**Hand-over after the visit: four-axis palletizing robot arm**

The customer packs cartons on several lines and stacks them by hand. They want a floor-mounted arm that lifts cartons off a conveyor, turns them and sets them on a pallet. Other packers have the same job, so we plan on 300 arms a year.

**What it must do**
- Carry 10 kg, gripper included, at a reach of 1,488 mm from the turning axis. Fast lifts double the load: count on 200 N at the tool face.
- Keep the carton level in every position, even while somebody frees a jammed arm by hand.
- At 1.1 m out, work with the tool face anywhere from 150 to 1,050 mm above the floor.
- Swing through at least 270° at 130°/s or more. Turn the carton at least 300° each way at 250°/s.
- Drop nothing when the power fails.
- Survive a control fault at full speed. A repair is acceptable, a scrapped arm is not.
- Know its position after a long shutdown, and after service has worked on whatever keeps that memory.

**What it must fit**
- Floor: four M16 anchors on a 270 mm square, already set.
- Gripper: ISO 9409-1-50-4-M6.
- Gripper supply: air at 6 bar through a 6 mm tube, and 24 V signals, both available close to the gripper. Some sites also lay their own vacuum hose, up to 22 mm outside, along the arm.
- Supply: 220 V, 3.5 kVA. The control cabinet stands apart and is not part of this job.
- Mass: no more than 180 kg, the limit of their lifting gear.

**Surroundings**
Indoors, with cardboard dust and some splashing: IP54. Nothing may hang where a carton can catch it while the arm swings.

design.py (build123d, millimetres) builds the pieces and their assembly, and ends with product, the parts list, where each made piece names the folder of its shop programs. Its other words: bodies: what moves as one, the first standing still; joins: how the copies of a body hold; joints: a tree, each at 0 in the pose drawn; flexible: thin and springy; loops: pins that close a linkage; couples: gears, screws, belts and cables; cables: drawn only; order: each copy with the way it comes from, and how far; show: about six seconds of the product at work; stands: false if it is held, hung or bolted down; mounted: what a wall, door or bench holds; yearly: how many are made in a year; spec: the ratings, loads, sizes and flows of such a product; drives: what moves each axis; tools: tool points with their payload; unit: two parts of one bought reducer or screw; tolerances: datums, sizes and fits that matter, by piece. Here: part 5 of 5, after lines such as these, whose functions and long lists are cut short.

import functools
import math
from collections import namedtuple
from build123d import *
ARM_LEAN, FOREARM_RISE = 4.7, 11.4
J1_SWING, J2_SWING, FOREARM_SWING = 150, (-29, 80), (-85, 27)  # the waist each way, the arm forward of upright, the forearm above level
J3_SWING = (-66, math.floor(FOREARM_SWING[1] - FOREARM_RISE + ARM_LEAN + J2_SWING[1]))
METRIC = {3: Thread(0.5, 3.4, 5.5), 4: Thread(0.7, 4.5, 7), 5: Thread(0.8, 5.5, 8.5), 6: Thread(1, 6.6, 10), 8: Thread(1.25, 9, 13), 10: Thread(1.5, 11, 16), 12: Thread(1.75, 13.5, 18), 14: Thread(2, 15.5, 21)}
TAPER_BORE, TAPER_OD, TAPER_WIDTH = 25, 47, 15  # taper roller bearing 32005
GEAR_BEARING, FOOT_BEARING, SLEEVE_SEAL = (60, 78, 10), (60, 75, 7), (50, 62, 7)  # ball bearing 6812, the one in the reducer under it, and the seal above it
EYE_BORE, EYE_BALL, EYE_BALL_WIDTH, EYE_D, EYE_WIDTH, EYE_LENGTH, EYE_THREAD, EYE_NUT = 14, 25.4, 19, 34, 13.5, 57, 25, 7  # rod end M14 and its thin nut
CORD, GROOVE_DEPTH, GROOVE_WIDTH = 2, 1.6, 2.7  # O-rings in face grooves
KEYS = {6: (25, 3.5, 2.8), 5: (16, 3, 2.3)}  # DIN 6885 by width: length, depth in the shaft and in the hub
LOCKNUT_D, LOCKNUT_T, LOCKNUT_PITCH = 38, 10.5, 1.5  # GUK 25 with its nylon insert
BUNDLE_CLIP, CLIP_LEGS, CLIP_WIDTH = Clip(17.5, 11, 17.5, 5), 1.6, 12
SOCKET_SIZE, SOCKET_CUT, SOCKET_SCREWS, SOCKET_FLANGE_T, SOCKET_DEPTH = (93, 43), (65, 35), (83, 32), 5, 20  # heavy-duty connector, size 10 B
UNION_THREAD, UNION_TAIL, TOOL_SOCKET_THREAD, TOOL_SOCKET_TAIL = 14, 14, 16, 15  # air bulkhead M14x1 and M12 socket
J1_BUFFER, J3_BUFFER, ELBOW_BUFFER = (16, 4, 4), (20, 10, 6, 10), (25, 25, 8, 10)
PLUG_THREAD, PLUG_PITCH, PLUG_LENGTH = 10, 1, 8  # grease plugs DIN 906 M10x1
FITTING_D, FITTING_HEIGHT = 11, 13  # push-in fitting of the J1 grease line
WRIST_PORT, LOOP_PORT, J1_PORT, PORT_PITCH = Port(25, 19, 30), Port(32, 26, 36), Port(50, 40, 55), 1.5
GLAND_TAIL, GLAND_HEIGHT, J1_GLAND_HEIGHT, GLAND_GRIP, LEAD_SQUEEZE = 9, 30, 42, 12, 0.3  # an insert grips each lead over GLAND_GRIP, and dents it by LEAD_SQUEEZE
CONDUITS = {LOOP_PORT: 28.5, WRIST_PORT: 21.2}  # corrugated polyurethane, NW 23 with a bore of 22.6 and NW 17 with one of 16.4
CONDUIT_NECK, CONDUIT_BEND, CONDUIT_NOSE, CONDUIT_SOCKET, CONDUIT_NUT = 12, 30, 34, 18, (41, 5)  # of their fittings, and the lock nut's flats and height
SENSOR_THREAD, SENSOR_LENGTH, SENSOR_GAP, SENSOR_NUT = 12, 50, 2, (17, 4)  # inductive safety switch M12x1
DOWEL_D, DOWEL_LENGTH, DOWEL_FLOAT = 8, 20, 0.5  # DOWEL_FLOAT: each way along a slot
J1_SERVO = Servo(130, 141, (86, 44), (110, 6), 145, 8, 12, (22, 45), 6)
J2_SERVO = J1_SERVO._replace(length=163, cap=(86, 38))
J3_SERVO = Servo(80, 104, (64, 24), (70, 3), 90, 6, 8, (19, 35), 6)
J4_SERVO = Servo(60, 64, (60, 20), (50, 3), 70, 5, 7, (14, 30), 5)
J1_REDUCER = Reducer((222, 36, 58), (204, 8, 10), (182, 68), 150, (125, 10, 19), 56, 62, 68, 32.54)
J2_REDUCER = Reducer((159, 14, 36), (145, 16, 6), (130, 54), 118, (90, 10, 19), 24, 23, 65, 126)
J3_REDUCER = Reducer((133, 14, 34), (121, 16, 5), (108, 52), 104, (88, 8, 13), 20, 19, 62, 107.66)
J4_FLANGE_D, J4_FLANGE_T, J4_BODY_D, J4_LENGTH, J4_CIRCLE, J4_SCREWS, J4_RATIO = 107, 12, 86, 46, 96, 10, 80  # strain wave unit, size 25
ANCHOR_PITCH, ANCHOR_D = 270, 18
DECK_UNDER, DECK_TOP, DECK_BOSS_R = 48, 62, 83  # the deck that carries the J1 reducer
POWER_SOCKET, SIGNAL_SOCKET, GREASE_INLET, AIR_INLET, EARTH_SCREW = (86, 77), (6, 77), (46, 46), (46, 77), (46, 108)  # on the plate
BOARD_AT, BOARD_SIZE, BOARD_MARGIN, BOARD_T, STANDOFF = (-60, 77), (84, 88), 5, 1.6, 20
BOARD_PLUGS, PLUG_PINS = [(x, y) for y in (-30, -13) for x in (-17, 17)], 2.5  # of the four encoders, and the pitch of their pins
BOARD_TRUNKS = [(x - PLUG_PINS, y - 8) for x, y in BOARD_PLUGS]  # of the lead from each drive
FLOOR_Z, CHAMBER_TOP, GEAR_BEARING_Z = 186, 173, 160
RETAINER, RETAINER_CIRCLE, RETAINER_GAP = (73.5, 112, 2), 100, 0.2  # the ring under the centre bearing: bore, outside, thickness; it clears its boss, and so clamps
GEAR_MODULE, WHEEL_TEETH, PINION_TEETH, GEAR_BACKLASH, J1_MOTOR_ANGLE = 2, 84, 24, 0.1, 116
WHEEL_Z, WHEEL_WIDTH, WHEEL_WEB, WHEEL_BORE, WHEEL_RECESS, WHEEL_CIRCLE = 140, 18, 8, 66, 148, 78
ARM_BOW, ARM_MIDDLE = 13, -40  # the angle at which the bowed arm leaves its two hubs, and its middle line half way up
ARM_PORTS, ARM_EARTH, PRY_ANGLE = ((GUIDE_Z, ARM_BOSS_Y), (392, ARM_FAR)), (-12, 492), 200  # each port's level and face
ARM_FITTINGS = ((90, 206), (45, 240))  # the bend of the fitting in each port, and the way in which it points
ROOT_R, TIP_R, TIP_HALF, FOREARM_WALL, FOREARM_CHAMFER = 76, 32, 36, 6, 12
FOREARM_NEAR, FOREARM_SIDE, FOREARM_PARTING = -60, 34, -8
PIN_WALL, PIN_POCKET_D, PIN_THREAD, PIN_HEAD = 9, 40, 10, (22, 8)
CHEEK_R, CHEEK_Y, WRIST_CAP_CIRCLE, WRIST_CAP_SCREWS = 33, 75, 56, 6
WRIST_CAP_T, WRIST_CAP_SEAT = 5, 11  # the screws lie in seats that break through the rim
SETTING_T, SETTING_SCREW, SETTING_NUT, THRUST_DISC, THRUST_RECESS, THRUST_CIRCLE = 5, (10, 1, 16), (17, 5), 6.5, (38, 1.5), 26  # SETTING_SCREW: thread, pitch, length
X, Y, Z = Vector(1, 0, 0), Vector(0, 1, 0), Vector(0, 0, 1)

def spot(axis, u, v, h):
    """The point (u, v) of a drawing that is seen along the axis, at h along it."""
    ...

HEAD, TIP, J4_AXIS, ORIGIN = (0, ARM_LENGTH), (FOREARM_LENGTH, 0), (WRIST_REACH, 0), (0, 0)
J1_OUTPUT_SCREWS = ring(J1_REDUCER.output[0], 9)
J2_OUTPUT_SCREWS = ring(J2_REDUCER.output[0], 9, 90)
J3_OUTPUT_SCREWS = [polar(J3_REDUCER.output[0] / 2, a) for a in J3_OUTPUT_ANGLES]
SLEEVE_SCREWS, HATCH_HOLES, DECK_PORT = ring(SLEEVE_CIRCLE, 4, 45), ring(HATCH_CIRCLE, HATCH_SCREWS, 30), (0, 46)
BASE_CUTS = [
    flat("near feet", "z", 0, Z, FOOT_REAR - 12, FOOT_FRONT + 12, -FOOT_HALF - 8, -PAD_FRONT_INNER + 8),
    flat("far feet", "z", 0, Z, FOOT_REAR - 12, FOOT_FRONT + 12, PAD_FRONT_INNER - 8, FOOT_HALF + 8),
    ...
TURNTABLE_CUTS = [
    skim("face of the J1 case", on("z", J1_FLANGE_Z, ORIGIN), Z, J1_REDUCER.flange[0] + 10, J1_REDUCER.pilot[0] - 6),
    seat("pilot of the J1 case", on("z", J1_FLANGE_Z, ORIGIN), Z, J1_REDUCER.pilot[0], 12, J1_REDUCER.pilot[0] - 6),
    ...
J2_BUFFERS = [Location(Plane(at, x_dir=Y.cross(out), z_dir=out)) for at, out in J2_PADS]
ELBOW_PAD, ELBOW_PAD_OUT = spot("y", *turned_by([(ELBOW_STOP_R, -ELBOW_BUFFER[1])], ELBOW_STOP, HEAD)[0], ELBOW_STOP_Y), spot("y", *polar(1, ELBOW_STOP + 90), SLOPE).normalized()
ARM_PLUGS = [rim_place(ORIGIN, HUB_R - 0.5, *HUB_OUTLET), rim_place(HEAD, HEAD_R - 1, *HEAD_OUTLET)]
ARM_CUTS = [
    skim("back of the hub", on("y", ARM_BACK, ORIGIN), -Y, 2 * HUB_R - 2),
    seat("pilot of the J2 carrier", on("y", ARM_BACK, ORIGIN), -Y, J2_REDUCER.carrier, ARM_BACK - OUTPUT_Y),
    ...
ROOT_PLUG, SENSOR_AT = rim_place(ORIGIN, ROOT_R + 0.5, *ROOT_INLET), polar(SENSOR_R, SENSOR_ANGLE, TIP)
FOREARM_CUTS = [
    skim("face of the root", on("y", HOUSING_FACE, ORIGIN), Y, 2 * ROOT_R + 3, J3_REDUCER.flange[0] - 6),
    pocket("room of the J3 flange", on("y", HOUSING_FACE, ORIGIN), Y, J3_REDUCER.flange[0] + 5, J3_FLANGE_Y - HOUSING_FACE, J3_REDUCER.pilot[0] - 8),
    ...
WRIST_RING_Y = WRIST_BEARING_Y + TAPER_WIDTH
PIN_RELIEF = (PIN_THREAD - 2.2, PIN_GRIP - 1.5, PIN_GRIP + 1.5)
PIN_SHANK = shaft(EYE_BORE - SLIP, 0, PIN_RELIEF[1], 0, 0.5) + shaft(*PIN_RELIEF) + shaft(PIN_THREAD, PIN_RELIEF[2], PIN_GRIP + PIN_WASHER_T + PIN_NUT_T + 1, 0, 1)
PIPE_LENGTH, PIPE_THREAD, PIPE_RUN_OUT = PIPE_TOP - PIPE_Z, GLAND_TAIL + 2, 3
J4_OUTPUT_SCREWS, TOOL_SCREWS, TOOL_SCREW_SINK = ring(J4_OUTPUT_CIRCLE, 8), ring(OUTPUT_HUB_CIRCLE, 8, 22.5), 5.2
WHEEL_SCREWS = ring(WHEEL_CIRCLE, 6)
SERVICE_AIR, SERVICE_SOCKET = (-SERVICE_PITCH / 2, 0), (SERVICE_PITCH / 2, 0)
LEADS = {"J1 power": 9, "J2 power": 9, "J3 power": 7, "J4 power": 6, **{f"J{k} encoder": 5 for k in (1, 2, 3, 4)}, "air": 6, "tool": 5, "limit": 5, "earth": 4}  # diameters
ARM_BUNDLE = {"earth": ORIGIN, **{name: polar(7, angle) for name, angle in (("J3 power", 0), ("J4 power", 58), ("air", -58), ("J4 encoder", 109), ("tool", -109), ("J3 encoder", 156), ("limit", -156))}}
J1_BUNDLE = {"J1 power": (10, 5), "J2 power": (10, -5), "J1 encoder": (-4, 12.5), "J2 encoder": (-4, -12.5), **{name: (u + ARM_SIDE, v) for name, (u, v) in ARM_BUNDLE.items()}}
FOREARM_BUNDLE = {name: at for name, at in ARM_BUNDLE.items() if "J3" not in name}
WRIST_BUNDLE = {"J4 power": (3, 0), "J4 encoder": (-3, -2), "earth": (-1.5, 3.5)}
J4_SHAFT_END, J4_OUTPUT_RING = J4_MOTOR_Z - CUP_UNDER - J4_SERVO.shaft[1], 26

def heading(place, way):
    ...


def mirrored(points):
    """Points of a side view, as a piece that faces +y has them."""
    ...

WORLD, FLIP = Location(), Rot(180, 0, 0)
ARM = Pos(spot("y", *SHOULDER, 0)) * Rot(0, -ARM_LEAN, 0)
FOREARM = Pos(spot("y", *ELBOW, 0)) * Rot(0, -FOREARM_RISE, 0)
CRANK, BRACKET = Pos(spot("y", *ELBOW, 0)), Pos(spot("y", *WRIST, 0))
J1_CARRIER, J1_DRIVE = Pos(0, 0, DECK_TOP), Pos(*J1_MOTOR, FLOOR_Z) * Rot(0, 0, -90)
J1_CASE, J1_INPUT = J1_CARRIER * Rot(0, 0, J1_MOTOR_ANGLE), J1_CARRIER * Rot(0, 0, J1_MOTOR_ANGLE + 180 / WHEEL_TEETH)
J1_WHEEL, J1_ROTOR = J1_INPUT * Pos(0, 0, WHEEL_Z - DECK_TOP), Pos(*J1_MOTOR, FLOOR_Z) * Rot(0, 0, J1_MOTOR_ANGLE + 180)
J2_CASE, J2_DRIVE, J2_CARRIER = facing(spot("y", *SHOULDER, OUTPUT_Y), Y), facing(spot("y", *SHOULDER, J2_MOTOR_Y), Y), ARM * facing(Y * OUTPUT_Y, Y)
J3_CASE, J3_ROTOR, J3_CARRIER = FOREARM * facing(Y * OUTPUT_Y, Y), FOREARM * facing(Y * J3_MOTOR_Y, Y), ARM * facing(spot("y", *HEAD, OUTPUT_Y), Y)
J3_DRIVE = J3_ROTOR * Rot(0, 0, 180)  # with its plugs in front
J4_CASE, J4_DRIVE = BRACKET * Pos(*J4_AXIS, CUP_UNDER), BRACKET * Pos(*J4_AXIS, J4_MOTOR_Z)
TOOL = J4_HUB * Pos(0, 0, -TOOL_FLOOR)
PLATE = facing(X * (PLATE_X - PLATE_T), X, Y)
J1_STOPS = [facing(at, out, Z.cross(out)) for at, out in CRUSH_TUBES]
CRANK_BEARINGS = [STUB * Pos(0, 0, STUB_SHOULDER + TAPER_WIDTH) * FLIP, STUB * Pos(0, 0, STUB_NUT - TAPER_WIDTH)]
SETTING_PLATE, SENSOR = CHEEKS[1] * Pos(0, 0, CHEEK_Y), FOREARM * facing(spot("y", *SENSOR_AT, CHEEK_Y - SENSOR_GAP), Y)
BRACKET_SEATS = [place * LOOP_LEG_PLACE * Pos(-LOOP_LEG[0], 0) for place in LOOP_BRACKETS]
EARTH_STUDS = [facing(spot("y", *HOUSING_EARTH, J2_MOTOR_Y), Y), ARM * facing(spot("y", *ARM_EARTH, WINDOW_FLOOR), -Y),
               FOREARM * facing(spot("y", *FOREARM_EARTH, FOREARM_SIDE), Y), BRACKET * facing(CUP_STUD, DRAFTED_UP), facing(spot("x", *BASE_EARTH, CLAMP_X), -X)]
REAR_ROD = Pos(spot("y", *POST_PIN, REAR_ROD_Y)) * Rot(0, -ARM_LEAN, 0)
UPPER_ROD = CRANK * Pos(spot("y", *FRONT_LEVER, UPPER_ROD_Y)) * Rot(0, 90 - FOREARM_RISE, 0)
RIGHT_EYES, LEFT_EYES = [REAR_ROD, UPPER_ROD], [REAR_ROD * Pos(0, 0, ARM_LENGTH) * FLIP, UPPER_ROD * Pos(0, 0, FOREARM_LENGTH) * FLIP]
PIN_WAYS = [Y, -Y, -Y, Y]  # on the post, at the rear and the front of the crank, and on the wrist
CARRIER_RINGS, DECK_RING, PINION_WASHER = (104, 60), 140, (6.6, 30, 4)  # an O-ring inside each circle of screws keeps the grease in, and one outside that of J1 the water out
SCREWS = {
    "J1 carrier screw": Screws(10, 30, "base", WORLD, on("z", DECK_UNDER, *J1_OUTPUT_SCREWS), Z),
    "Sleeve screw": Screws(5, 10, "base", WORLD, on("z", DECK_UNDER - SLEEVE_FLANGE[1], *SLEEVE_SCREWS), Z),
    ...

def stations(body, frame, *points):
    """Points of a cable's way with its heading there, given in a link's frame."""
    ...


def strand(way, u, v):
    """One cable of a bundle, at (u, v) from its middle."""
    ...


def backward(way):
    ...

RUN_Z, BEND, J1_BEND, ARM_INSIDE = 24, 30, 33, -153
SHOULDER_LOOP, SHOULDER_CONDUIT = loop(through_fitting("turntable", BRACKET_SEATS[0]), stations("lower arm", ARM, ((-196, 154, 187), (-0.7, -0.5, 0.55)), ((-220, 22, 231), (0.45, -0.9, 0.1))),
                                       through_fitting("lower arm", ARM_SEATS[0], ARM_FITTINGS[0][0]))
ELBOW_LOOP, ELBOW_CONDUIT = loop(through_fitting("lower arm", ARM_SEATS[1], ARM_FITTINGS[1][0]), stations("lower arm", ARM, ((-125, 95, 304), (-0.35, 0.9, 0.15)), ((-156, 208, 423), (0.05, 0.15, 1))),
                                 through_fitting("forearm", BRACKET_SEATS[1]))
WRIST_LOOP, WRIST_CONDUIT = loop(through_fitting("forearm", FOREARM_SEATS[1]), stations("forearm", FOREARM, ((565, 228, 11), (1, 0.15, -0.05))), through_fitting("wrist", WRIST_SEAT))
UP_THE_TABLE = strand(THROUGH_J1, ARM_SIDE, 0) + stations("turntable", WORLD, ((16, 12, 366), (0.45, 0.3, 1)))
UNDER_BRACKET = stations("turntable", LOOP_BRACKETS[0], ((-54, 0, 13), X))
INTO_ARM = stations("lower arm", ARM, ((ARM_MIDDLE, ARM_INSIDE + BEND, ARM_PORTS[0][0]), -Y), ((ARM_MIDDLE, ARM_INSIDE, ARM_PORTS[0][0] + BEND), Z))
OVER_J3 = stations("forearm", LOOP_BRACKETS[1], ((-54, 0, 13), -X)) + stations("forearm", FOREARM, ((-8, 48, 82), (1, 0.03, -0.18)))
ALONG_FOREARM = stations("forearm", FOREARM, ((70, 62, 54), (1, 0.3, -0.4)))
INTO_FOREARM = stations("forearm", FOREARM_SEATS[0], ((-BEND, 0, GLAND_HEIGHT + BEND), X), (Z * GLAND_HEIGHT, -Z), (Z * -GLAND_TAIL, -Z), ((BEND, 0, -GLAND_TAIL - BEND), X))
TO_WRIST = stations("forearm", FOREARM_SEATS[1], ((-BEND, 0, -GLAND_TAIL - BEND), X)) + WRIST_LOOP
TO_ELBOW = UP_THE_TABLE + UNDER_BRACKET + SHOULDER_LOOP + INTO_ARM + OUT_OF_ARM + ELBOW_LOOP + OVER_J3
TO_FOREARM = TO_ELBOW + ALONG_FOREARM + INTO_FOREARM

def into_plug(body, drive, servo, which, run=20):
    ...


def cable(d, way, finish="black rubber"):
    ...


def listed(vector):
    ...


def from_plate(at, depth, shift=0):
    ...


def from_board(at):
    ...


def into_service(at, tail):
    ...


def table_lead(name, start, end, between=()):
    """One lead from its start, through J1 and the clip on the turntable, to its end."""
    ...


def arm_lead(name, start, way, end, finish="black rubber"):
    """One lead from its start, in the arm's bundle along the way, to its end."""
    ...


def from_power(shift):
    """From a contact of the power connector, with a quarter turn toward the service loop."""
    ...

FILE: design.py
def trunk(at, shift):
    """The short lead of one drive, from the signal connector to the board."""
    (start,), (end,) = from_plate(SIGNAL_SOCKET, SOCKET_DEPTH, shift), backward(from_board(at))
    across = Vector(0, end[1].Y - start[1].Y, end[1].Z - start[1].Z)
    turns = stations("base", WORLD, (end[1] - across, X), (end[1] - across / 2 + X * across.length / 2, across))
    return cable(LEADS["J1 encoder"], [start, *turns, end])


def earth(*ways):
    return cable(LEADS["earth"], [station for way in ways for station in way], "green plastic")


def to_j4(name, which, *between):
    return strand(TO_WRIST, *WRIST_BUNDLE[name]) + stations("wrist", BRACKET, *between) + into_plug("wrist", J4_DRIVE, J4_SERVO, which, 2)


CABLES = [
    table_lead("J1 power", from_power(14), stations("turntable", WORLD, ((36, 140, 330), (-0.3, 0.8, -0.5))) + into_plug("turntable", J1_DRIVE, J1_SERVO, 0, 10)),
    table_lead("J2 power", from_power(2), into_plug("turntable", J2_DRIVE, J2_SERVO, 0, 10)),
    arm_lead("J3 power", from_power(-10), TO_ELBOW, into_plug("forearm", J3_DRIVE, J3_SERVO, 0, 10)),
    arm_lead("J4 power", from_power(-20), TO_FOREARM, to_j4("J4 power", 0)),
    table_lead("J1 encoder", from_board(BOARD_PLUGS[0]), into_plug("turntable", J1_DRIVE, J1_SERVO, 1)),
    table_lead("J2 encoder", from_board(BOARD_PLUGS[1]), into_plug("turntable", J2_DRIVE, J2_SERVO, 1), [((24, -4, 336), (0.6, 0.45, 0.7))]),
    arm_lead("J3 encoder", from_board(BOARD_PLUGS[2]), TO_ELBOW, stations("forearm", FOREARM, ((24, 92, 72), (0.4, 1, -0.3))) + into_plug("forearm", J3_DRIVE, J3_SERVO, 1)),
    arm_lead("J4 encoder", from_board(BOARD_PLUGS[3]), TO_FOREARM, to_j4("J4 encoder", 1, ((79, 35, 37), (0, -0.45, 0.9)))),
    arm_lead("air", from_plate(AIR_INLET, UNION_TAIL) + stations("base", WORLD, ((-246, 10, 104), (0, -1, 0.5))), TO_FOREARM, into_service(SERVICE_AIR, UNION_TAIL), "blue plastic"),
    arm_lead("tool", from_plate(SIGNAL_SOCKET, SOCKET_DEPTH, 26), TO_FOREARM, into_service(SERVICE_SOCKET, TOOL_SOCKET_TAIL)),
    arm_lead("limit", from_plate(SIGNAL_SOCKET, SOCKET_DEPTH, 20), TO_FOREARM, stations("forearm", SENSOR, ((-22, 0, -SENSOR_LENGTH - 22), X), (Z * -SENSOR_LENGTH, Z))),
    *[trunk(at, shift) for at, shift in zip(BOARD_TRUNKS, (4, -10, -20, 12))],
    # The earth goes from stud to stud, in the middle of the bundle, and is gripped on both sides of every joint
    earth(from_plate(POWER_SOCKET, SOCKET_DEPTH, 25), stations("base", PLATE, ((66, 105, 40), -X), ((*EARTH_SCREW, 16), -Z))),
    earth(from_plate(EARTH_SCREW, 16), stations("base", WORLD, ((-222, 0, 132), -Y), ((-214, -66, 132), -Y), ((-208, -98, 100), -Z), ((-200, -66, 70), Y)), stations("base", EARTH_STUDS[4], ((0, -4, 3), (0, 1, -0.2)))),
    earth(stations("base", EARTH_STUDS[4], ((4, 0, 3), (0.5, 0, 1))), stations("base", WORLD, ((-222, 20, 78), (-1, -0.3, -0.1)), ((-244, 8, 58), (0, -0.4, -1))), UP_THE_TABLE, stations("turntable", EARTH_STUDS[0], ((-3, 3, 3), (0.7, -0.7, -0.3)))),
    earth(stations("turntable", EARTH_STUDS[0], ((0, 4, 3), (-0.2, 1, 0.2))), stations("turntable", WORLD, ((62, 31, 402), -X)), UNDER_BRACKET, SHOULDER_LOOP, INTO_ARM,
          stations("lower arm", EARTH_STUDS[1], ((-14, -70, 24), Y), ((0, -4, 3), (0.2, 1, -0.2)))),
    earth(stations("lower arm", EARTH_STUDS[1], ((-3, -3, 3), (-0.4, -1, 0.3))), stations("lower arm", ARM, ((ARM_MIDDLE, ARM_INSIDE, ARM_PORTS[1][0] + BEND), -Z)),
          ELBOW_LOOP, OVER_J3, ALONG_FOREARM, stations("forearm", EARTH_STUDS[2], ((-3, -3, 3), (0.7, 0.7, -0.3)))),
    earth(stations("forearm", EARTH_STUDS[2], ((0, -4, 3), (0, -0.5, 1))), INTO_FOREARM, strand(TO_WRIST, *WRIST_BUNDLE["earth"]),
          stations("wrist", BRACKET, ((100, 37, 16), (1, 0, -0.25))), stations("wrist", EARTH_STUDS[3], ((-4, -2, 3), (0.8, 0.5, -0.3)))),
    *[cable(CONDUITS[size], way) for size, way in ((LOOP_PORT, SHOULDER_CONDUIT), (LOOP_PORT, ELBOW_CONDUIT), (WRIST_PORT, WRIST_CONDUIT))],
    # The grease tube has a turn of slack on the floor of the box
    cable(6, from_plate(GREASE_INLET, UNION_TAIL) + stations("base", WORLD, ((-222, 94, 22), (0, 1, -0.2)), ((-244, 120, 17), -X), ((-267, 90, 16), -Y), ((-230, 52, 16), X), ((-165, 50, 19), X),
                                                             ((-105, DECK_PORT[1], 19), X), ((-60, DECK_PORT[1], 14), X), ((-21, DECK_PORT[1], 14), X),
                                                             ((*DECK_PORT, DECK_UNDER - FITTING_HEIGHT), Z)), "white plastic")]


# ---------------------------------------------------------------- product
def copies(name, count=1):
    return [f"{name}-{k + 1}" for k in range(count)]


def ones(*names):
    return [f"{name}-1" for name in names]


def made(name, material, finish, **more):
    return {name: {"folder": name.lower().replace(" ", "_").replace("-", "_"), "material": material, "finish": finish, **more}}


def bought(name, what, material, finish, grams, *threads):
    return {name: {"bought": what, "material": material, "finish": finish, "grams": grams, **({"threads": list(threads)} if threads else {})}}


def thread(male, d, start, end, at=ORIGIN, pitch=None, **more):
    return {"male": male, "d": d, "pitch": pitch or METRIC[d].pitch, "from": listed((*at, start)), "to": listed((*at, end)), **more}


def servo_pieces(axis, servo, rating, frame, stator, rotor, bearing, brake, encoder):
    what, end = f"{axis} AC servo motor, {servo.frame} frame, 220 V, {rating}, shaft seal, thermal protector, 17-bit absolute encoder", -servo.shaft[1]
    return (bought(f"{axis} motor frame", what, "aluminium", "#26272b paint", frame) | bought(f"{axis} motor stator", what, "electrical steel and copper", "copper", stator)
            | bought(f"{axis} motor rotor", what, "steel and magnets", "bright steel", rotor, thread(False, servo.key, end, end + 14))
            | bought(f"{axis} motor bearing", what, "bearing steel", "ground steel", bearing) | bought(f"{axis} brake", what, "steel", "zinc steel", brake)
            | bought(f"{axis} encoder", what, "plastic", "dark grey plastic", encoder)
            | {f"{axis} motor O-ring": {"bought": f"ORING {servo.pilot[0]}x{CORD}"}}
            | bought(f"{axis} key", f"parallel key DIN6885 A {servo.key} x {servo.key} x {KEYS[servo.key][0]}, steel C45", "steel C45", "bright steel", {6: 6.7, 5: 2.9}[servo.key]))


def reducer_name(reducer, rating):
    return f"two-stage cycloidal reducer, {rating}, ratio {reducer.ratio}, with two angular contact main bearings"


def reducer_pieces(axis, reducer, rating, holes, seal, input_threads, case, carrier, disc, crank, bearing, gear):
    what, steel = reducer_name(reducer, rating), "hardened steel"
    return (bought(f"{axis} reducer case", what, steel, "blackened steel", case)
            | bought(f"{axis} reducer carrier", what, steel, "bright steel", carrier, *[thread(False, reducer.output[1], 0, reducer.output[2], at) for at in holes])
            | bought(f"{axis} cycloid disc", what, steel, "ground steel", disc) | bought(f"{axis} crankshaft", what, steel, "ground steel", crank)
            | bought(f"{axis} main bearing", what, "bearing steel", "ground steel", bearing) | bought(f"{axis} output seal", what, "rubber", "black rubber", 15)
            | bought(f"{axis} input gear", what, steel, "ground steel", gear, *input_threads)
            | {f"{axis} case O-ring": {"bought": f"ORING {reducer.pilot[0]}x{CORD}"}, f"{axis} carrier O-ring": {"bought": f"ORING {seal}x{CORD}"}})


def taper_pieces(where):
    what = "taper roller bearing 32005, 25 x 47 x 15"
    return (bought(f"{where} bearing outer ring", what, "bearing steel 100Cr6", "ground steel", 36) | bought(f"{where} bearing inner ring", what, "bearing steel 100Cr6", "ground steel", 74)
            | bought(f"{where} seal", "rotary shaft seal 35 x 47 x 7, type A, nbr", "rubber", "black rubber", 12))


def rod_end_pieces(hand):
    what = f"maintenance-free rod end ISO 12240-4 K, 14 bore, tapped M14 {hand}-hand"
    return (bought(f"{hand.title()}-hand rod end", what, "zinc steel", WHITE, 122, thread(False, EYE_BORE, EYE_LENGTH, EYE_LENGTH - EYE_THREAD, hand=hand))
            | bought(f"{hand.title()}-hand rod end ball", what, "bearing steel", "chrome", 38)
            | bought(f"{hand.title()}-hand nut", f"thin hexagon nut M14, {hand}-hand", "zinc steel", WHITE, 12, thread(False, EYE_BORE, 0, EYE_NUT, hand=hand))
            | made(f"{hand.title()}-hand stud", WELDABLE, WHITE))


def motor_fixed(axis):
    return ones(f"{axis} motor frame", f"{axis} motor stator", f"{axis} brake", f"{axis} encoder") + copies(f"{axis} motor bearing", 2)


def case_side(axis):
    return ones(f"{axis} reducer case", f"{axis} output seal") + copies(f"{axis} main bearing", 2)


def carrier_side(axis):
    return ones(f"{axis} reducer carrier") + copies(f"{axis} cycloid disc", 2) + copies(f"{axis} crankshaft", 3)


def pin_set(k):
    return [f"Rod pin-{k}", f"Pin washer-{k}", f"Pin nut-{k}", f"Long spacer-{k - 1}" if k > 1 else "Short spacer-1", f"{'Right' if k % 2 else 'Left'}-hand rod end ball-{(k + 1) // 2}"]


def rod_set(tube, k):
    return [tube, *[f"{hand}-hand {part}-{k}" for hand in ("Right", "Left") for part in ("stud", "nut", "rod end")]]


def put(names, way, travel, frame=WORLD):
    return {"put": [names] if isinstance(names, str) else names, "from": listed(heading(frame, way)), "travel": travel}


def group(name, first, *steps):
    return {"group": name, "steps": [{"put": [first] if isinstance(first, str) else first}, *steps]}


def drive_in(name, travel=0):
    _, length, _, frame, points, way, _ = SCREWS[name]
    return put(copies(name, len(points)), -way, length + 5 + travel, frame)


def motor_group(axis, rotor, *more):
    return group(f"{axis} motor", motor_fixed(axis) + ones(f"{axis} motor rotor"), put(f"{axis} motor O-ring-1", -Z, 60, rotor), put(f"{axis} key-1", X, 10, rotor), *more)


def geared_motor(axis, rotor):
    """The input gear is keyed and screwed to its motor on the bench."""
    return motor_group(axis, rotor, put(f"{axis} input gear-1", -Z, 45, rotor), drive_in(f"{axis} input screw with thread lock", 15))


def reducer_group(axis, case, *more, inside=()):
    return group(f"{axis} reducer", case_side(axis) + carrier_side(axis) + ones(*inside), put(f"{axis} case O-ring-1", Z, 90, case), put(f"{axis} carrier O-ring-1", -Z, 10, case),
                 put(f"Carrier dowel-{axis[1]}", -Z, 15, case), *more)


def rod_group(name, tube, k):
    ends = [("Right", RIGHT_EYES[k - 1]), ("Left", LEFT_EYES[k - 1])]
    return group(name, tube, *[put(f"{hand}-hand stud-{k}", -Z, 30, eye) for hand, eye in ends],
                 *[step for hand, eye in ends for step in (put(f"{hand}-hand nut-{k}", -Z, 35, eye), put([f"{hand}-hand rod end-{k}", f"{hand}-hand rod end ball-{k}"], -Z, 30, eye))])


def pin_steps(k):
    pin, washer_, nut_, spacer, _ = pin_set(k)
    return [put(spacer, (-X, -X, Z, Z)[k - 1], 60), put(pin, -PIN_WAYS[k - 1], 65), put(washer_, PIN_WAYS[k - 1], 70), put(nut_, PIN_WAYS[k - 1], 70)]


def screw_piece(s):
    if not s.low:
        return {"bought": f"ISO4762 M{s.size}x{s.length}", "finish": "zinc steel"}
    return {"bought": f"low head socket cap screw DIN7984 M{s.size}x{s.length}, class 10.9", "material": "steel", "finish": "zinc steel", "threads": [thread(True, s.size, 0, -s.length)]}


def gland_piece(name, size, leads, grams):
    return bought(name, f"split cable gland M{size.thread}x1.5 with cap nut and strain relief, insert for {len(leads)} leads, IP65", "polyamide", "#d8d8d4 plastic", grams,
                  thread(True, size.thread, 0, -GLAND_TAIL, pitch=PORT_PITCH))


def fitting_piece(name, size, leads, grams, bend=0):
    what = f"split conduit fitting M{size.thread}x1.5, {f'{bend} degrees, swivelling' if bend else 'straight'}, for corrugated conduit of {CONDUITS[size]}, with strain relief for {len(leads)} leads, IP65"
    return bought(name, what, "polyamide", "black plastic", grams, thread(True, size.thread, 0, -GLAND_TAIL, pitch=PORT_PITCH))


def buffer_piece(name, size, grams):
    d, height, stud, length = size
    return bought(name, f"polyurethane stop buffer {d} x {height}, Shore A 95, with stud M{stud}", "polyurethane rubber", "#d8d8d4 plastic", grams, thread(True, stud, 0, -length))


def held(cuts, *notes, **more):
    """Seats that are held to H7, each given by a point of its axis and its diameter."""
    found = {cut.note: cut for cut in cuts if cut.kind == "seat"}
    return [{"at": listed(found[note].points[0] + found[note].way * 2), "d": found[note].d, "size": "H7", **more} for note in notes]


def drawing(cuts, register, *features):
    """The datums are the face round a register, and the register's wall."""
    cut = next(cut for cut in cuts if cut.note == register)
    datums = [cut.points[0] + X * (cut.d / 2 + 2), cut.points[0] + X * cut.d / 2 + cut.way * 2]
    return {"general": "ISO 2768-mK", "datums": [listed(at) for at in datums], "features": held(cuts, register) + [feature for some in features for feature in some]}


def hinge(name, parent, child, place, axis, **more):
    return {"name": name, "type": "hinge", "on": parent, "moves": child, "at": listed(place.position), "axis": listed(axis), **more}


WHITE, IRON, CAST, BAR, TOUGH, WELDABLE, SHEET = "white paint", "ductile iron", "aluminium A356", "aluminium 6061-T6", "alloy steel 42CrMo4", "structural steel S355", "mild steel S235"

BASE_COLOUR, GASKET_RUBBER = "#66737f paint", "rubber EPDM"
J4_UNIT = f"strain wave reducer unit, size 25, ratio {J4_RATIO}, with crossed roller bearing"
J1_RATING, CENTRE_BEARING = "hollow, size 50, 490 N m", "thin section bearing 60 x 78 x 10, radial, 11.4 kN"
J4_GEAR = ones("J4 circular spline", "J4 bearing outer ring", "J4 crossed rollers")
SENSOR_HOLE = {"male": False, "d": SENSOR_THREAD, "pitch": 1, "from": listed(spot("y", *SENSOR_AT, FOREARM_SIDE)), "to": listed(spot("y", *SENSOR_AT, FOREARM_SIDE - FOREARM_WALL))}
BODIES = {
    "base": ones("Base"),
    "turntable": ones("Turntable", "Rear post", "Centre bearing outer ring", "Sleeve seal", "J1 case O-ring", "J2 case O-ring", "J1 motor O-ring", "J2 motor O-ring")
    + ones("Bearing retainer", "Stand pipe", "Cable gland", "Harness clip", "Loop bracket", "Bracket fitting", "Fitting nut")
    + ["Toothed washer-2"] + copies("Dowel", 2) + copies("Grease plug", 2) + case_side("J1") + case_side("J2") + motor_fixed("J1") + motor_fixed("J2") + pin_set(1),
    "J1 input": ones("J1 input gear", "J1 wheel", "Centre bearing inner ring"),
    "J1 rotor": ones("J1 motor rotor", "J1 key", "J1 pinion", "Pinion washer"),
    "J2 rotor": ones("J2 motor rotor", "J2 key", "J2 input gear"),
    "lower arm": ones("Lower arm", "Shoulder cap", "Cable guide", "Stub shaft", "Bearing locknut", "J2 carrier O-ring", "J3 carrier O-ring", "Lower arm fitting", "Upper arm fitting")
    + ["Toothed washer-3", "Carrier dowel-2", "Carrier dowel-3", "Grease plug-3", "Grease plug-4", "Elbow stop buffer-1"] + copies("Shoulder crush tube", 6)
    + copies("J2 carrier washer", 9) + copies("J3 carrier washer", 9) + copies("Crank bearing inner ring", 2) + carrier_side("J2") + carrier_side("J3"),
    "J3 rotor": ones("J3 motor rotor", "J3 key", "J3 input gear"),
    "forearm": ones("Forearm", "Service plate", "Service gasket", "Tool signal socket", "Socket nut", "Elbow gland", "Forearm fitting", "Wrist shaft", "Wrist sleeve", "Wrist set screw", "J3 case O-ring", "J3 motor O-ring")
    + ones("Limit switch", "Switch nut") + ["Air union-2", "Loop bracket-2", "Bracket fitting-2", "Fitting nut-2", "Toothed washer-4", "Grease plug-5"]
    + copies("Wrist bearing inner ring", 2) + case_side("J3") + motor_fixed("J3"),
    "bell crank": ones("Bell crank", "Crank seal", "Circlip", "Hub cap") + copies("Pivot cap", 2) + copies("Crank bearing outer ring", 2) + pin_set(2) + pin_set(3),
    "rear rod": rod_set("Rear rod tube-1", 1),
    "upper rod": rod_set("Upper rod tube-1", 2),
    "wrist": ones("Wrist bracket", "Wrist fitting", "Wrist cap", "Thrust disc", "Setting plate", "Setting screw", "Setting nut", "J4 motor O-ring", "J4 case O-ring")
    + ["Pivot cap-3", "Toothed washer-5"] + copies("Wrist seal", 2) + copies("Wrist bearing outer ring", 2)
    + copies("Wrist grease screw", 4) + copies("J3 stop buffer", 2) + J4_GEAR + motor_fixed("J4") + pin_set(4),
    "J4 rotor": ones("J4 motor rotor", "J4 key", "J4 wave generator"),
    "flange": ones("J4 flexspline", "J4 output O-ring", "Output hub", "Tool flange")}

product = {
    "name": "Four-axis palletizing robot arm",
    "yearly": 300,
    "pieces": (
        made("Base", IRON, BASE_COLOUR) | made("Turntable", IRON, WHITE) | made("Rear post", IRON, WHITE)
        | made("Lower arm", CAST, WHITE) | made("Forearm", CAST, WHITE, threads=[SENSOR_HOLE]) | made("Bell crank", CAST, WHITE) | made("Wrist bracket", CAST, WHITE)
        | made("Shoulder cap", BAR, WHITE) | made("Hub cap", BAR, WHITE) | made("Pivot cap", BAR, WHITE) | made("Wrist cap", BAR, WHITE)
        | made("Stub shaft", TOUGH, WHITE) | made("Wrist shaft", TOUGH, "blackened steel") | made("Wrist sleeve", TOUGH, "blackened steel")
        | made("Rod pin", TOUGH, WHITE, threads=[thread(True, PIN_THREAD, PIN_RELIEF[2], PIN_SHANK[-1][1])]) | made("Long spacer", WELDABLE, WHITE) | made("Short spacer", WELDABLE, WHITE)
        | made("Rear rod tube", WELDABLE, WHITE) | made("Upper rod tube", WELDABLE, WHITE) | rod_end_pieces("right") | rod_end_pieces("left")
        | made("J1 wheel", TOUGH, "bright steel") | made("J1 pinion", TOUGH, "bright steel") | made("Cable sleeve", WELDABLE, "blackened steel")
        | made("Crush tube", "aluminium 6063-T6", BASE_COLOUR) | made("Shoulder crush tube", "aluminium 6063-T6", WHITE) | made("Output hub", "steel C45", "blackened steel")
        | made("Stand pipe", BAR, "aluminium", threads=[thread(False, J1_PORT.thread, PIPE_LENGTH, PIPE_LENGTH - PIPE_THREAD, pitch=PORT_PITCH)])
        | made("Thrust disc", TOUGH, "blackened steel") | made("Setting plate", SHEET, WHITE, threads=[thread(False, SETTING_SCREW[0], 0, SETTING_T, pitch=SETTING_SCREW[1])])
        | made("Bearing retainer", SHEET, "bright steel") | made("Loop bracket", SHEET, WHITE)
        | made("Cell cover", SHEET, BASE_COLOUR) | made("Cell gasket", GASKET_RUBBER, "black rubber") | made("Service gasket", GASKET_RUBBER, "black rubber")
        | made("Tool flange", "steel C45", "nickel") | made("Cable guide", "ABS", "white plastic") | made("Encoder battery board", "FR4", "green plastic")
        | made("Connector plate", SHEET, BASE_COLOUR) | made("Bottom cover", SHEET, BASE_COLOUR) | made("Service plate", SHEET, WHITE) | made("Plate gasket", "foam", "black rubber") | made("Cover gasket", "foam", "black rubber")
        | servo_pieces("J1", J1_SERVO, "1.5 kW, 3000 rpm rated, 4500 at most, 4.8 N m rated, 24 V brake 10 N m", 2700, 2700, 1650, 75, 1300, 100)
        | servo_pieces("J2", J2_SERVO, "2 kW, 3000 rpm rated, 4500 at most, 6.4 N m rated, 24 V brake 10 N m", 3000, 3300, 1950, 75, 1400, 100)
        | servo_pieces("J3", J3_SERVO, "750 W, 3000 rpm rated, 5000 at most, 2.4 N m rated, 24 V brake 3.2 N m", 850, 950, 580, 55, 450, 70)
        | servo_pieces("J4", J4_SERVO, "200 W, 3000 rpm rated, 5000 at most, 0.64 N m rated, 24 V brake 1.3 N m", 380, 300, 210, 20, 150, 50)
        | reducer_pieces("J1", J1_REDUCER, J1_RATING, J1_OUTPUT_SCREWS, CARRIER_RINGS[0],
                         [thread(False, 5, WHEEL_Z - DECK_TOP, WHEEL_Z - DECK_TOP - 8, at) for at in WHEEL_SCREWS], 4000, 4900, 950, 300, 270, 650)
        | bought("J1 input bearing", reducer_name(J1_REDUCER, J1_RATING), "bearing steel", "ground steel", 55)
        | reducer_pieces("J2", J2_REDUCER, "size 42, 412 N m", mirrored(J2_OUTPUT_SCREWS), CARRIER_RINGS[1], [], 1950, 2400, 470, 170, 130, 210)
        | reducer_pieces("J3", J3_REDUCER, "size 25, 245 N m", mirrored(J3_OUTPUT_SCREWS), CARRIER_RINGS[1], [], 1300, 1450, 260, 100, 90, 130)
        | bought("J4 circular spline", J4_UNIT, "ductile iron", "#e4e4e8 paint", 520) | bought("J4 bearing outer ring", J4_UNIT, "bearing steel", "blackened steel", 380)
        | bought("J4 crossed rollers", J4_UNIT, "bearing steel", "ground steel", 25) | bought("J4 wave generator", J4_UNIT, "hardened steel", "ground steel", 190)
        | bought("J4 flexspline", J4_UNIT, "hardened steel", "blackened steel", 430, *[thread(False, 8, -J4_LENGTH, 12 - J4_LENGTH, at) for at in J4_OUTPUT_SCREWS])
        | taper_pieces("Crank") | taper_pieces("Wrist")
        | bought("Centre bearing outer ring", CENTRE_BEARING, "bearing steel", "ground steel", 48) | bought("Centre bearing inner ring", CENTRE_BEARING, "bearing steel", "ground steel", 55)
        | bought("Sleeve seal", "rotary shaft seal 50 x 62 x 7, type A, nbr", "rubber", "black rubber", 16)
        | bought("Bearing locknut", "self-locking shaft nut GUK M25x1.5 with nylon insert, 38 x 10.5", "steel", "zinc steel", 36, thread(False, TAPER_BORE, 0, LOCKNUT_T, pitch=LOCKNUT_PITCH))
        | {"Circlip": {"bought": "internal circlip DIN472 47 x 1.75", "material": "spring steel", "finish": "blackened steel", "grams": 6, "flexible": True}}
        | bought("Setting screw", "hexagon socket set screw DIN913 M10x1 x 16, flat point, 45H", "steel", "zinc steel", 7, thread(True, SETTING_SCREW[0], 0, -SETTING_SCREW[2], pitch=SETTING_SCREW[1]))
        | bought("Setting nut", "thin hexagon nut DIN439 M10x1", "steel", "zinc steel", 6, thread(False, SETTING_SCREW[0], 0, SETTING_NUT[1], pitch=SETTING_SCREW[1]))
        | bought("Limit switch", "inductive safety switch M12x1 x 50, flush, 24 V, two outputs, PL d, IP67, with its lead", "brass", "nickel", 25, thread(True, SENSOR_THREAD, 0, -SENSOR_LENGTH, pitch=1))
        | bought("Switch nut", "hex lock nut M12x1, 17 across flats", "brass", "nickel", 4, thread(False, SENSOR_THREAD, 0, SENSOR_NUT[1], pitch=1))
        | bought("Pinion washer", "shaft end washer 6.6 x 30 x 4, hardened", "steel", "blackened steel", 21)
        | bought("Grease plug", "taper screw plug DIN906 M10x1, steel, hexagon socket 5", "steel", "zinc steel", 4, thread(True, PLUG_THREAD, 0, -PLUG_LENGTH, pitch=PLUG_PITCH))
        | bought("J1 stop buffer", "polyurethane push-in buffer 16 x 4, for a bore of 11", "polyurethane rubber", "#66737f plastic", 2)
        | buffer_piece("Elbow stop buffer", ELBOW_BUFFER, 24) | buffer_piece("J3 stop buffer", J3_BUFFER, 9)
        | gland_piece("Cable gland", J1_PORT, J1_BUNDLE, 75) | gland_piece("Elbow gland", LOOP_PORT, FOREARM_BUNDLE, 32)
        | fitting_piece("Lower arm fitting", LOOP_PORT, ARM_BUNDLE, 50, ARM_FITTINGS[0][0]) | fitting_piece("Upper arm fitting", LOOP_PORT, ARM_BUNDLE, 42, ARM_FITTINGS[1][0])
        | fitting_piece("Bracket fitting", LOOP_PORT, ARM_BUNDLE, 34) | fitting_piece("Forearm fitting", WRIST_PORT, WRIST_BUNDLE, 26) | fitting_piece("Wrist fitting", WRIST_PORT, WRIST_BUNDLE, 26)
        | bought("Fitting nut", "hex lock nut M32x1.5, 41 across flats", "brass", "nickel", 26, thread(False, LOOP_PORT.thread, 0, CONDUIT_NUT[1], pitch=PORT_PITCH))
        | bought("Sleeve bush", "flanged plastic bush 40 x 44 x 30, flange 52", "acetal (POM)", "dark grey plastic", 13)
        | bought("Harness clamp", f"split strain relief clamp 84 x 42 x 22, screwed shut on a rubber insert for {len(J1_BUNDLE)} leads", "polyamide", "black plastic", 90)
        | bought("Toothed washer", "toothed lock washer DIN6798 A 5.3 x 10", "spring steel", "zinc steel", 0.3) | bought("Screen washer", "toothed lock washer DIN6798 A 3.2 x 6", "spring steel", "zinc steel", 0.06)
        | bought("Harness clip", f"cushioned cable clamp for a bundle of {BUNDLE_CLIP.d}, long tab, M{BUNDLE_CLIP.screw}", "zinc steel", "zinc steel", 10)
        | bought("Power connector", "heavy-duty modular bulkhead connector, size 10 B, 400 V: 6 contacts of 40 A, 8 of 16 A, 8 of 10 A and earth, coded, with flange gasket", "aluminium", "grey paint", 220)
        | bought("Signal connector", "heavy-duty bulkhead connector, size 10 B, 42 contacts, 250 V, 10 A, coded, with flange gasket", "aluminium", "grey paint", 180)
        | bought("Air union", "push-in bulkhead union M14x1, 6 mm tube, 10 bar", "brass", "nickel", 26, thread(True, UNION_THREAD, 0, -UNION_TAIL, pitch=1))
        | bought("Grease nipple", "bulkhead grease nipple M14x1 with ball valve, push-in for 6 mm tube", "steel", "zinc steel", 22, thread(True, UNION_THREAD, 0, -UNION_TAIL, pitch=1))
        | bought("Grease line fitting", "push-in fitting M10x1, 6 mm tube, round body with hexagon socket", "brass", "nickel", 10, thread(True, PLUG_THREAD, 0, -PLUG_LENGTH, pitch=PLUG_PITCH))
        | bought("Tool signal socket", "panel socket M12 A, 8 pins, 30 V, 2 A", "brass", "nickel", 21, thread(True, TOOL_SOCKET_THREAD, 0, -TOOL_SOCKET_TAIL, pitch=1.5))
        | bought("Socket nut", "hex lock nut M16x1.5, 19 across flats", "brass", "nickel", 3, thread(False, TOOL_SOCKET_THREAD, 0, 3, pitch=1.5))
        | bought("Standoff", "brass spacer pillar M3 x 20, tapped through", "brass", "brass", 3, thread(False, 3, 0, STANDOFF))
        | {"Sleeve O-ring": {"bought": f"ORING {SLEEVE_SEAL[0]}x{CORD}"}, "Dowel": {"bought": f"ISO2338 {DOWEL_D}x{DOWEL_LENGTH}"}, "Earth nut": {"bought": "ISO4032 M5"},
           "Deck O-ring": {"bought": f"ORING {DECK_RING}x{CORD}"}, "Carrier dowel": {"bought": f"ISO2338 {DOWEL_D}x{DOWEL_LENGTH}"},
           "J2 carrier washer": {"bought": "ISO7089 M10"}, "J3 carrier washer": {"bought": "ISO7089 M8"},
           "Pin washer": {"bought": f"ISO7089 M{PIN_THREAD}"}, "Pin nut": {"bought": f"ISO7040 M{PIN_THREAD}"}, "Wrist set screw": {"bought": "ISO4026 M6x16"}, "Wrist grease screw": {"bought": f"ISO4026 M3x{WRIST_CAP_T}"},
           "J4 case O-ring": {"bought": f"ORING {J4_SERVO.pilot[0]}x{CORD}"}, "J4 output O-ring": {"bought": f"ORING {J4_OUTPUT_RING}x{CORD}"}}
        | {name: screw_piece(s) for name, s in SCREWS.items()}),
    "bodies": {body: names + [copy for name, s in SCREWS.items() if s.body == body for copy in copies(name, len(s.points))] for body, names in BODIES.items()},
    "joins": [
        *[[cap, host, "press"] for cap, host in (("Shoulder cap-1", "Lower arm-1"), ("Hub cap-1", "Bell crank-1"), ("Pivot cap-1", "Bell crank-1"), ("Pivot cap-2", "Bell crank-1"), ("Pivot cap-3", "Wrist bracket-1"))],
        *[[part, "Turntable-1", "press"] for part in ones("Sleeve seal", "Stand pipe") + copies("Dowel", 2)],
        *[[f"Carrier dowel-{k}", f"J{k} reducer carrier-1", "press"] for k in (1, 2, 3)], *[[f"J1 stop buffer-{k}", f"Crush tube-{k}", "press"] for k in (1, 2)],
        *[[part, "Bell crank-1", "press"] for part in ones("Crank seal") + copies("Crank bearing outer ring", 2)],
        *[[part, "Wrist bracket-1", "press"] for part in copies("Wrist seal", 2)],
        *[[ring_, "Wrist shaft-1", "press"] for ring_ in copies("Wrist bearing inner ring", 2)],
        *[[ring_, "Stub shaft-1", "press"] for ring_ in copies("Crank bearing inner ring", 2)],
        ["Centre bearing inner ring-1", "J1 input gear-1", "press"], ["Sleeve bush-1", "Cable sleeve-1", "press"], ["Circlip-1", "Bell crank-1", "snap"],
        # TIG welded all round
        *[[f"{hand}-hand stud-{k}", tube, "weld"] for k, tube in ((1, "Rear rod tube-1"), (2, "Upper rod tube-1")) for hand in ("Right", "Left")]],
    "joints": [
        hinge("J1", "base", "turntable", J1_CARRIER, Z, range=[-J1_SWING, J1_SWING]),
        # The tubes touch one degree past the range, and the striker's foot meets its lug before the arm comes to the rear post or the rear rod
        hinge("J2", "turntable", "lower arm", J2_CASE, Y, range=[ARM_LEAN + a for a in J2_SWING]),
        # The forearm's lug meets the elbow buffer one degree past the folded end. The controller also keeps the forearm within FOREARM_SWING, whatever J2 is;
        # just past that the limit switch cuts the drives, and later the noses on the tip meet the wrist's buffers, long before the upper parallelogram lies flat
        hinge("J3", "lower arm", "forearm", J3_CASE, -Y, range=list(J3_SWING)),
        hinge("crank", "lower arm", "bell crank", CRANK_BEARINGS[0], Y),
        hinge("wrist pivot", "forearm", "wrist", BRACKET, Y),
        hinge("rear rod", "turntable", "rear rod", REAR_ROD, Y),
        hinge("upper rod", "bell crank", "upper rod", UPPER_ROD, Y),
        hinge("J4", "wrist", "flange", J4_CASE, Z, range=[-360, 360]),
        hinge("J1 input", "turntable", "J1 input", J1_WHEEL, Z),
        hinge("J1 rotor", "turntable", "J1 rotor", J1_DRIVE, Z),
        hinge("J2 rotor", "turntable", "J2 rotor", J2_DRIVE, Y),
        hinge("J3 rotor", "forearm", "J3 rotor", J3_DRIVE, Y),
        hinge("J4 rotor", "wrist", "J4 rotor", J4_DRIVE, Z)],
    "loops": [{"between": [rod, link], "at": listed(eye.position), "axis": [0, 1, 0]} for rod, link, eye in zip(("rear rod", "upper rod"), ("bell crank", "wrist"), LEFT_EYES)],
    "couples": [
        {"follows": "J1 input", "drive": "J1", "ratio": J1_REDUCER.ratio, "between": ["J1 input gear-1", "J1 reducer carrier-1"], "unit": True},
        {"follows": "J1 rotor", "drive": "J1 input", "ratio": -WHEEL_TEETH / PINION_TEETH, "between": ["J1 pinion-1", "J1 wheel-1"]},
        {"follows": "J2 rotor", "drive": "J2", "ratio": J2_REDUCER.ratio, "between": ["J2 input gear-1", "J2 reducer carrier-1"], "unit": True},
        {"follows": "J3 rotor", "drive": "J3", "ratio": J3_REDUCER.ratio, "between": ["J3 input gear-1", "J3 reducer carrier-1"], "unit": True},
        {"follows": "J4 rotor", "drive": "J4", "ratio": -J4_RATIO, "between": ["J4 wave generator-1", "J4 flexspline-1"], "unit": True}],
    "drives": [{"joint": axis, "by": ones(f"{axis} motor stator", f"{axis} motor rotor"), "rated": rated, "peak": peak, "speed": speed, "brake": True}
               for axis, rated, peak, speed in (("J1", 430, 1225, 150), ("J2", 412, 1029, 150), ("J3", 205, 612, 150), ("J4", 36, 107, 300))],
    "tools": [{"on": "Tool flange-1", "at": listed(TOOL.position), "payload_kg": 10}],
    # The cabinet, which is left out, takes 220 V at 3.5 kVA and holds the four drives, the 24 V supply and the two-channel stop circuit, which cuts the drives and lets the brakes close.
    # Motors, from their drives through the power connector, each with earth and a 24 V brake pair on 10 A contacts: J1 8 A (24 A peak, brake 0.8 A) and J2 11 A (33 A peak, 0.8 A)
    #   by 40 A contacts and the 9 mm cables; J3 4.4 A (13 A peak, 0.5 A) and J4 1.7 A (5 A peak, 0.3 A) by 16 A contacts, and the 7 mm and the black 6 mm cable.
    # Encoders: each has 5 V at 0.1 A, 0 V and an RS-485 pair from its own drive, through the signal connector and a short 5 mm lead to the board, and from there by its own 5 mm cable,
    #   with the board's two 3.6 V cells. Every screen has a pin at the board, whose screen planes join them and bond them to the earthed plate by four standoffs with toothed washers.
    #   The screens of the motor cables end on the earth clamp of the power connector and in the motors' plugs.
    # Limit switch: 24 V, 30 mA and its two outputs, by a 5 mm cable through the signal connector to both channels of the stop circuit; it opens them when it leaves the vane, or a core breaks.
    # Tool: 24 V, 1.5 A and six signals from the cabinet's I/O, by a 5 mm cable to the M12 socket; air at 6 bar by the blue tube.
    # Green wires bond the connector plate, the base, the turntable, both arms and the wrist to the earth contact. The white tube takes grease from the rear plate to the bottom of the J1 reducer.
    # Brake and earth cores lie inside the motor cables; ring terminals and cable plugs are left off
    "cables": CABLES,
    "order": [
        {"put": ["Base-1"]},
        *[step for k, side, place in zip((1, 2), ("Near", "Far"), J1_STOPS) for step in (put(f"Crush tube-{k}", Z, 10, place), drive_in(f"{side} tube screw", 40), put(f"J1 stop buffer-{k}", Z, 10, place))],
        reducer_group("J1", J1_CASE, put("Deck O-ring-1", -Z, 10), inside=["J1 input bearing"]),
        group("centre gear", "J1 input gear-1", put("J1 wheel-1", Z, 40), drive_in("Wheel screw with thread lock", 20)),
        # The centre gear is pressed into its bearing on the bench, with the inner ring on the anvil and the retainer laid on the outer ring
        group("J1 input", ones("Centre bearing outer ring", "Centre bearing inner ring"), put("Bearing retainer-1", -Z, 10), put("@centre gear", -Z, 20)),
        # The outer ring slides into its seat, and the retainer is screwed down through the wheel. The reducer is rocked until its planet gears find the centre gear's teeth
        group("turntable", "Turntable-1", put("Sleeve seal-1", -Z, 80), put("@J1 input", -Z, 70),
              drive_in("Retainer screw with thread lock", 40), put("@J1 reducer", -Z, 90), drive_in("J1 case screw"), put("Stand pipe-1", Z, 200),
              put(copies("Dowel", 2), Z, 20), put("Rear post-1", Z, 30), drive_in("Post screw", 90), put("Grease plug-1", Z, 120)),
        put("@turntable", Z, 140), drive_in("J1 carrier screw", 40), put("Grease line fitting-1", -Z, 60),
        group("sleeve", "Cable sleeve-1", put("Sleeve O-ring-1", Z, 145), put("Sleeve bush-1", -Z, 35)), put("@sleeve", -Z, 190), drive_in("Sleeve screw", 40),
        put("Cable gland-1", Z, 160), put("Harness clip-1", Z, 10), drive_in("Harness clip screw"), put("Toothed washer-6", -X, 115), drive_in("Base bonding screw", 105),
        {"put": ["Harness clamp-1"], "path": [[-10, 0, 0], [0, 0, 30], [-105, 0, 0]]}, drive_in("Harness clamp screw", 85),
        motor_group("J1", J1_ROTOR, put("J1 pinion-1", -Z, 45), put("Pinion washer-1", -Z, 10), drive_in("Pinion screw with thread lock")), put("@J1 motor", Z, 250), drive_in("J1 motor screw", 150),
        reducer_group("J2", J2_CASE), put("@J2 reducer", -Y, 110), drive_in("J2 case screw"),
        put("Toothed washer-2", Y, 10), drive_in("Bonding screw"), geared_motor("J2", J2_DRIVE), put("@J2 motor", Y, 80), drive_in("J2 motor screw", 150),
        put("Grease plug-2", Y, 15),
        group("lower arm", "Lower arm-1", *[step for k, side, place in zip((0, 3), ("Front", "Rear"), J2_BUFFERS)
                                            for step in (put(copies("Shoulder crush tube", 6)[k:k + 3], Z, 25, ARM * place), drive_in(f"{side} tube screw with thread lock", 15))],
              put("Elbow stop buffer-1", ELBOW_PAD_OUT, 20, ARM), *[put(f"Grease plug-{k}", -way, 15, ARM) for k, (_, way) in enumerate(ARM_PLUGS, 3)],
              put(ones("Lower arm fitting", "Upper arm fitting"), Y, 15), put("Toothed washer-3", -Y, 60), drive_in("Arm bonding screw", 55)),
        put("@lower arm", -Y, 100), put(copies("J2 carrier washer", 9), -Y, 20), drive_in("J2 carrier screw"), put("Shoulder cap-1", -Y, 20),
        motor_group("J4", J4_DRIVE),
        group("J4 reducer", J4_GEAR + ones("J4 flexspline", "J4 wave generator"), put("J4 case O-ring-1", Z, 15), put("J4 output O-ring-1", -Z, 10)),
        # The J4 reducer goes on from below, in plain view, and is turned by hand until its keyway finds the key
        group("wrist", "Wrist bracket-1", put("J3 stop buffer-1", -Z, 30), put("J3 stop buffer-2", Z, 30), put("@J4 motor", Z, 60), drive_in("J4 motor screw", 100),
              put("@J4 reducer", -Z, 40), drive_in("J4 reducer screw", 30), drive_in("J4 input screw with thread lock", 20),
              put("Output hub-1", -Z, 10), drive_in("Output hub screw with thread lock"), put("Tool flange-1", -Z, 10), drive_in("Tool flange screw with thread lock"),
              put("Toothed washer-5", Z, 20), drive_in("Wrist bonding screw", 10), put("Wrist fitting-1", Y, 15)),
        reducer_group("J3", J3_CASE), geared_motor("J3", J3_ROTOR),
        group("service plate", "Service plate-1", put(["Air union-2", "Tool signal socket-1"], Y, 20), put("Socket nut-1", -Y, 20)),
        group("forearm", "Forearm-1", put("@J3 reducer", -Y, 100), drive_in("J3 case screw"), put("Grease plug-5", -ROOT_PLUG[1], 15, FOREARM), put("@J3 motor", Y, 90), drive_in("J3 motor screw", 100),
              put(ones("Elbow gland", "Forearm fitting", "Limit switch"), Y, 20), put("Switch nut-1", Y, 45), put("Toothed washer-4", Y, 10), drive_in("Forearm bonding screw"),
              put("@wrist", X, 110), put("Wrist shaft-1", Y, 150), put("Wrist set screw-1", -Z, 25, FOREARM), put("Wrist sleeve-1", -Y, 45),
              *[put(names, way, 45) for k, way, cap in ((1, -Y, "Wrist cap-1"), (2, Y, "Thrust disc-1"))
                for names in (f"Wrist seal-{k}", [f"Wrist bearing outer ring-{k}", f"Wrist bearing inner ring-{k}"], cap)],
              drive_in("Near cap screw"), put("Setting plate-1", Y, 15), drive_in("Setting plate screw"), put("Setting screw-1", Y, 15), put("Setting nut-1", Y, 15),
              put(copies("Wrist grease screw", 2), -Y, 10), put(copies("Wrist grease screw", 4)[2:], Y, 10)),
        put("@forearm", Y, 30), put(copies("J3 carrier washer", 9), -Y, 70), drive_in("J3 carrier screw", 60), put("Stub shaft-1", -Y, 20), drive_in("Stub shaft screw with thread lock", 10),
        group("crank", "Bell crank-1", put("Circlip-1", Y, 30), put(ones("Crank bearing outer ring", "Crank bearing inner ring"), Y, 30), put("Crank seal-1", Y, 15),
              put(["Crank bearing outer ring-2", "Crank bearing inner ring-2"], -Y, 35)),
        put("@crank", -Y, 60), put("Bearing locknut-1", -Y, 20), put("Hub cap-1", -Y, 15),
        rod_group("rear rod", "Rear rod tube-1", 1), put("@rear rod", -X, 150), *pin_steps(1), *pin_steps(2),
        rod_group("upper rod", "Upper rod tube-1", 2), put("@upper rod", Z, 60), *pin_steps(3), *pin_steps(4),
        put(copies("Pivot cap", 2), -Y, 15), put("Pivot cap-3", Y, 15),
        *[step for k, joint, place in zip((1, 2), ("Shoulder", "Elbow"), BRACKET_SEATS)
          for step in (put(f"Loop bracket-{k}", Y, 20), drive_in(f"{joint} bracket screw"), put(f"Bracket fitting-{k}", Z, 15, place), put(f"Fitting nut-{k}", -Z, 6, place))],
        put("Service gasket-1", Y, 10), put("@service plate", Y, 25), drive_in("Service plate screw with thread lock"),
        put("Cable guide-1", -Y, 20), drive_in("Guide screw"),
        group("connector plate", "Connector plate-1", put(ones("Power connector", "Signal connector", "Air union", "Grease nipple"), -X, 30), drive_in("Connector screw", 20), drive_in("Earth screw"), put("Toothed washer-1", X, 20), put("Earth nut-1", X, 20),
              put(copies("Standoff", 4), X, 10), put(copies("Screen washer", 4), -X, 10), drive_in("Standoff screw"), put("Encoder battery board-1", X, 10), drive_in("Board screw"),
              put("Cell gasket-1", -X, 10), put("Cell cover-1", -X, 10), drive_in("Cell cover screw")),
        put("Plate gasket-1", -X, 10), put("@connector plate", -X, 55), drive_in("Plate screw"), put("Cover gasket-1", -Z, 15), put("Bottom cover-1", -Z, 15), drive_in("Cover screw")],
    "show": [{"move": {"J1": -50, "J2": 45, "J3": -8, "J4": -90}, "seconds": 1.2}, {"move": {"J2": 8, "J3": 5}, "seconds": 0.8},
             {"move": {"J1": 105, "J4": 270}, "seconds": 1.6}, {"move": {"J2": 66, "J3": 24}, "seconds": 1}, {"move": {"J1": 0, "J2": 0, "J3": 0, "J4": 0}, "seconds": 1.6}],

    # An input gear has no bearing of its own, so each motor's pilot is finished in one set-up with its reducer's, and its axis lies within 0.03 of that one's
    # The three J1 bores are placed from one that goes through, which holds the centre distance of the spur gears to 0.06 and their backlash between 0.15 and 0.25
    "tolerances": {
        "Base": drawing(BASE_CUTS, "pilot of the J1 carrier", held(BASE_CUTS, "seat of the sleeve")),
        "Turntable": drawing(TURNTABLE_CUTS, "pilot of the J2 case", held(TURNTABLE_CUTS, "pilot of the J2 motor", position=0.06),
                             held(TURNTABLE_CUTS, "bearing of the centre gear", position=0.05), held(TURNTABLE_CUTS, "pilot of the J1 case", "pilot of the J1 motor", position=0.07),
                             held(TURNTABLE_CUTS, "seat of the stand pipe"),
                             [{"at": [r, 0, z], "place": 0.03} for r, z in ((RETAINER_CIRCLE / 2, GEAR_BEARING_Z + RETAINER_GAP), (GEAR_BEARING[1] / 2 - 1.5, GEAR_BEARING_Z + GEAR_BEARING[2]))]),
        # Both bearing seats are finished in one pass
        "Wrist bracket": {"general": "ISO 2768-mK", "datums": [[CHEEK_R - 2, -CHEEK_Y, 0], [TAPER_OD / 2, -WRIST_RING_Y, 0]],
                          "features": [{"at": [0, side * WRIST_RING_Y, 0], "d": TAPER_OD, "size": "H7", "position": 0.03} for side in (-1, 1)]},
        "Forearm": drawing(FOREARM_CUTS, "pilot of the J3 case", held(FOREARM_CUTS, "pilot of the J3 motor", position=0.06), held(FOREARM_CUTS, "seat of the wrist shaft")),
        "Lower arm": drawing(ARM_CUTS, "pilot of the J2 carrier", held(ARM_CUTS, "pilot of the J3 carrier", "pilot of the stub shaft"))},
    "stands": False,
    "mounted": ["Base-1"],
    "spec": {"grams": 150000, "volts": 220, "watts": 3500, "ip": 54, "loads": [{"on": "Tool flange-1", "newtons": 200}],  # the payload at 2 g
             "mates": [["Tool flange-1", "PCD 50"], ["Base-1", f"holes {ANCHOR_PITCH}"]]}}
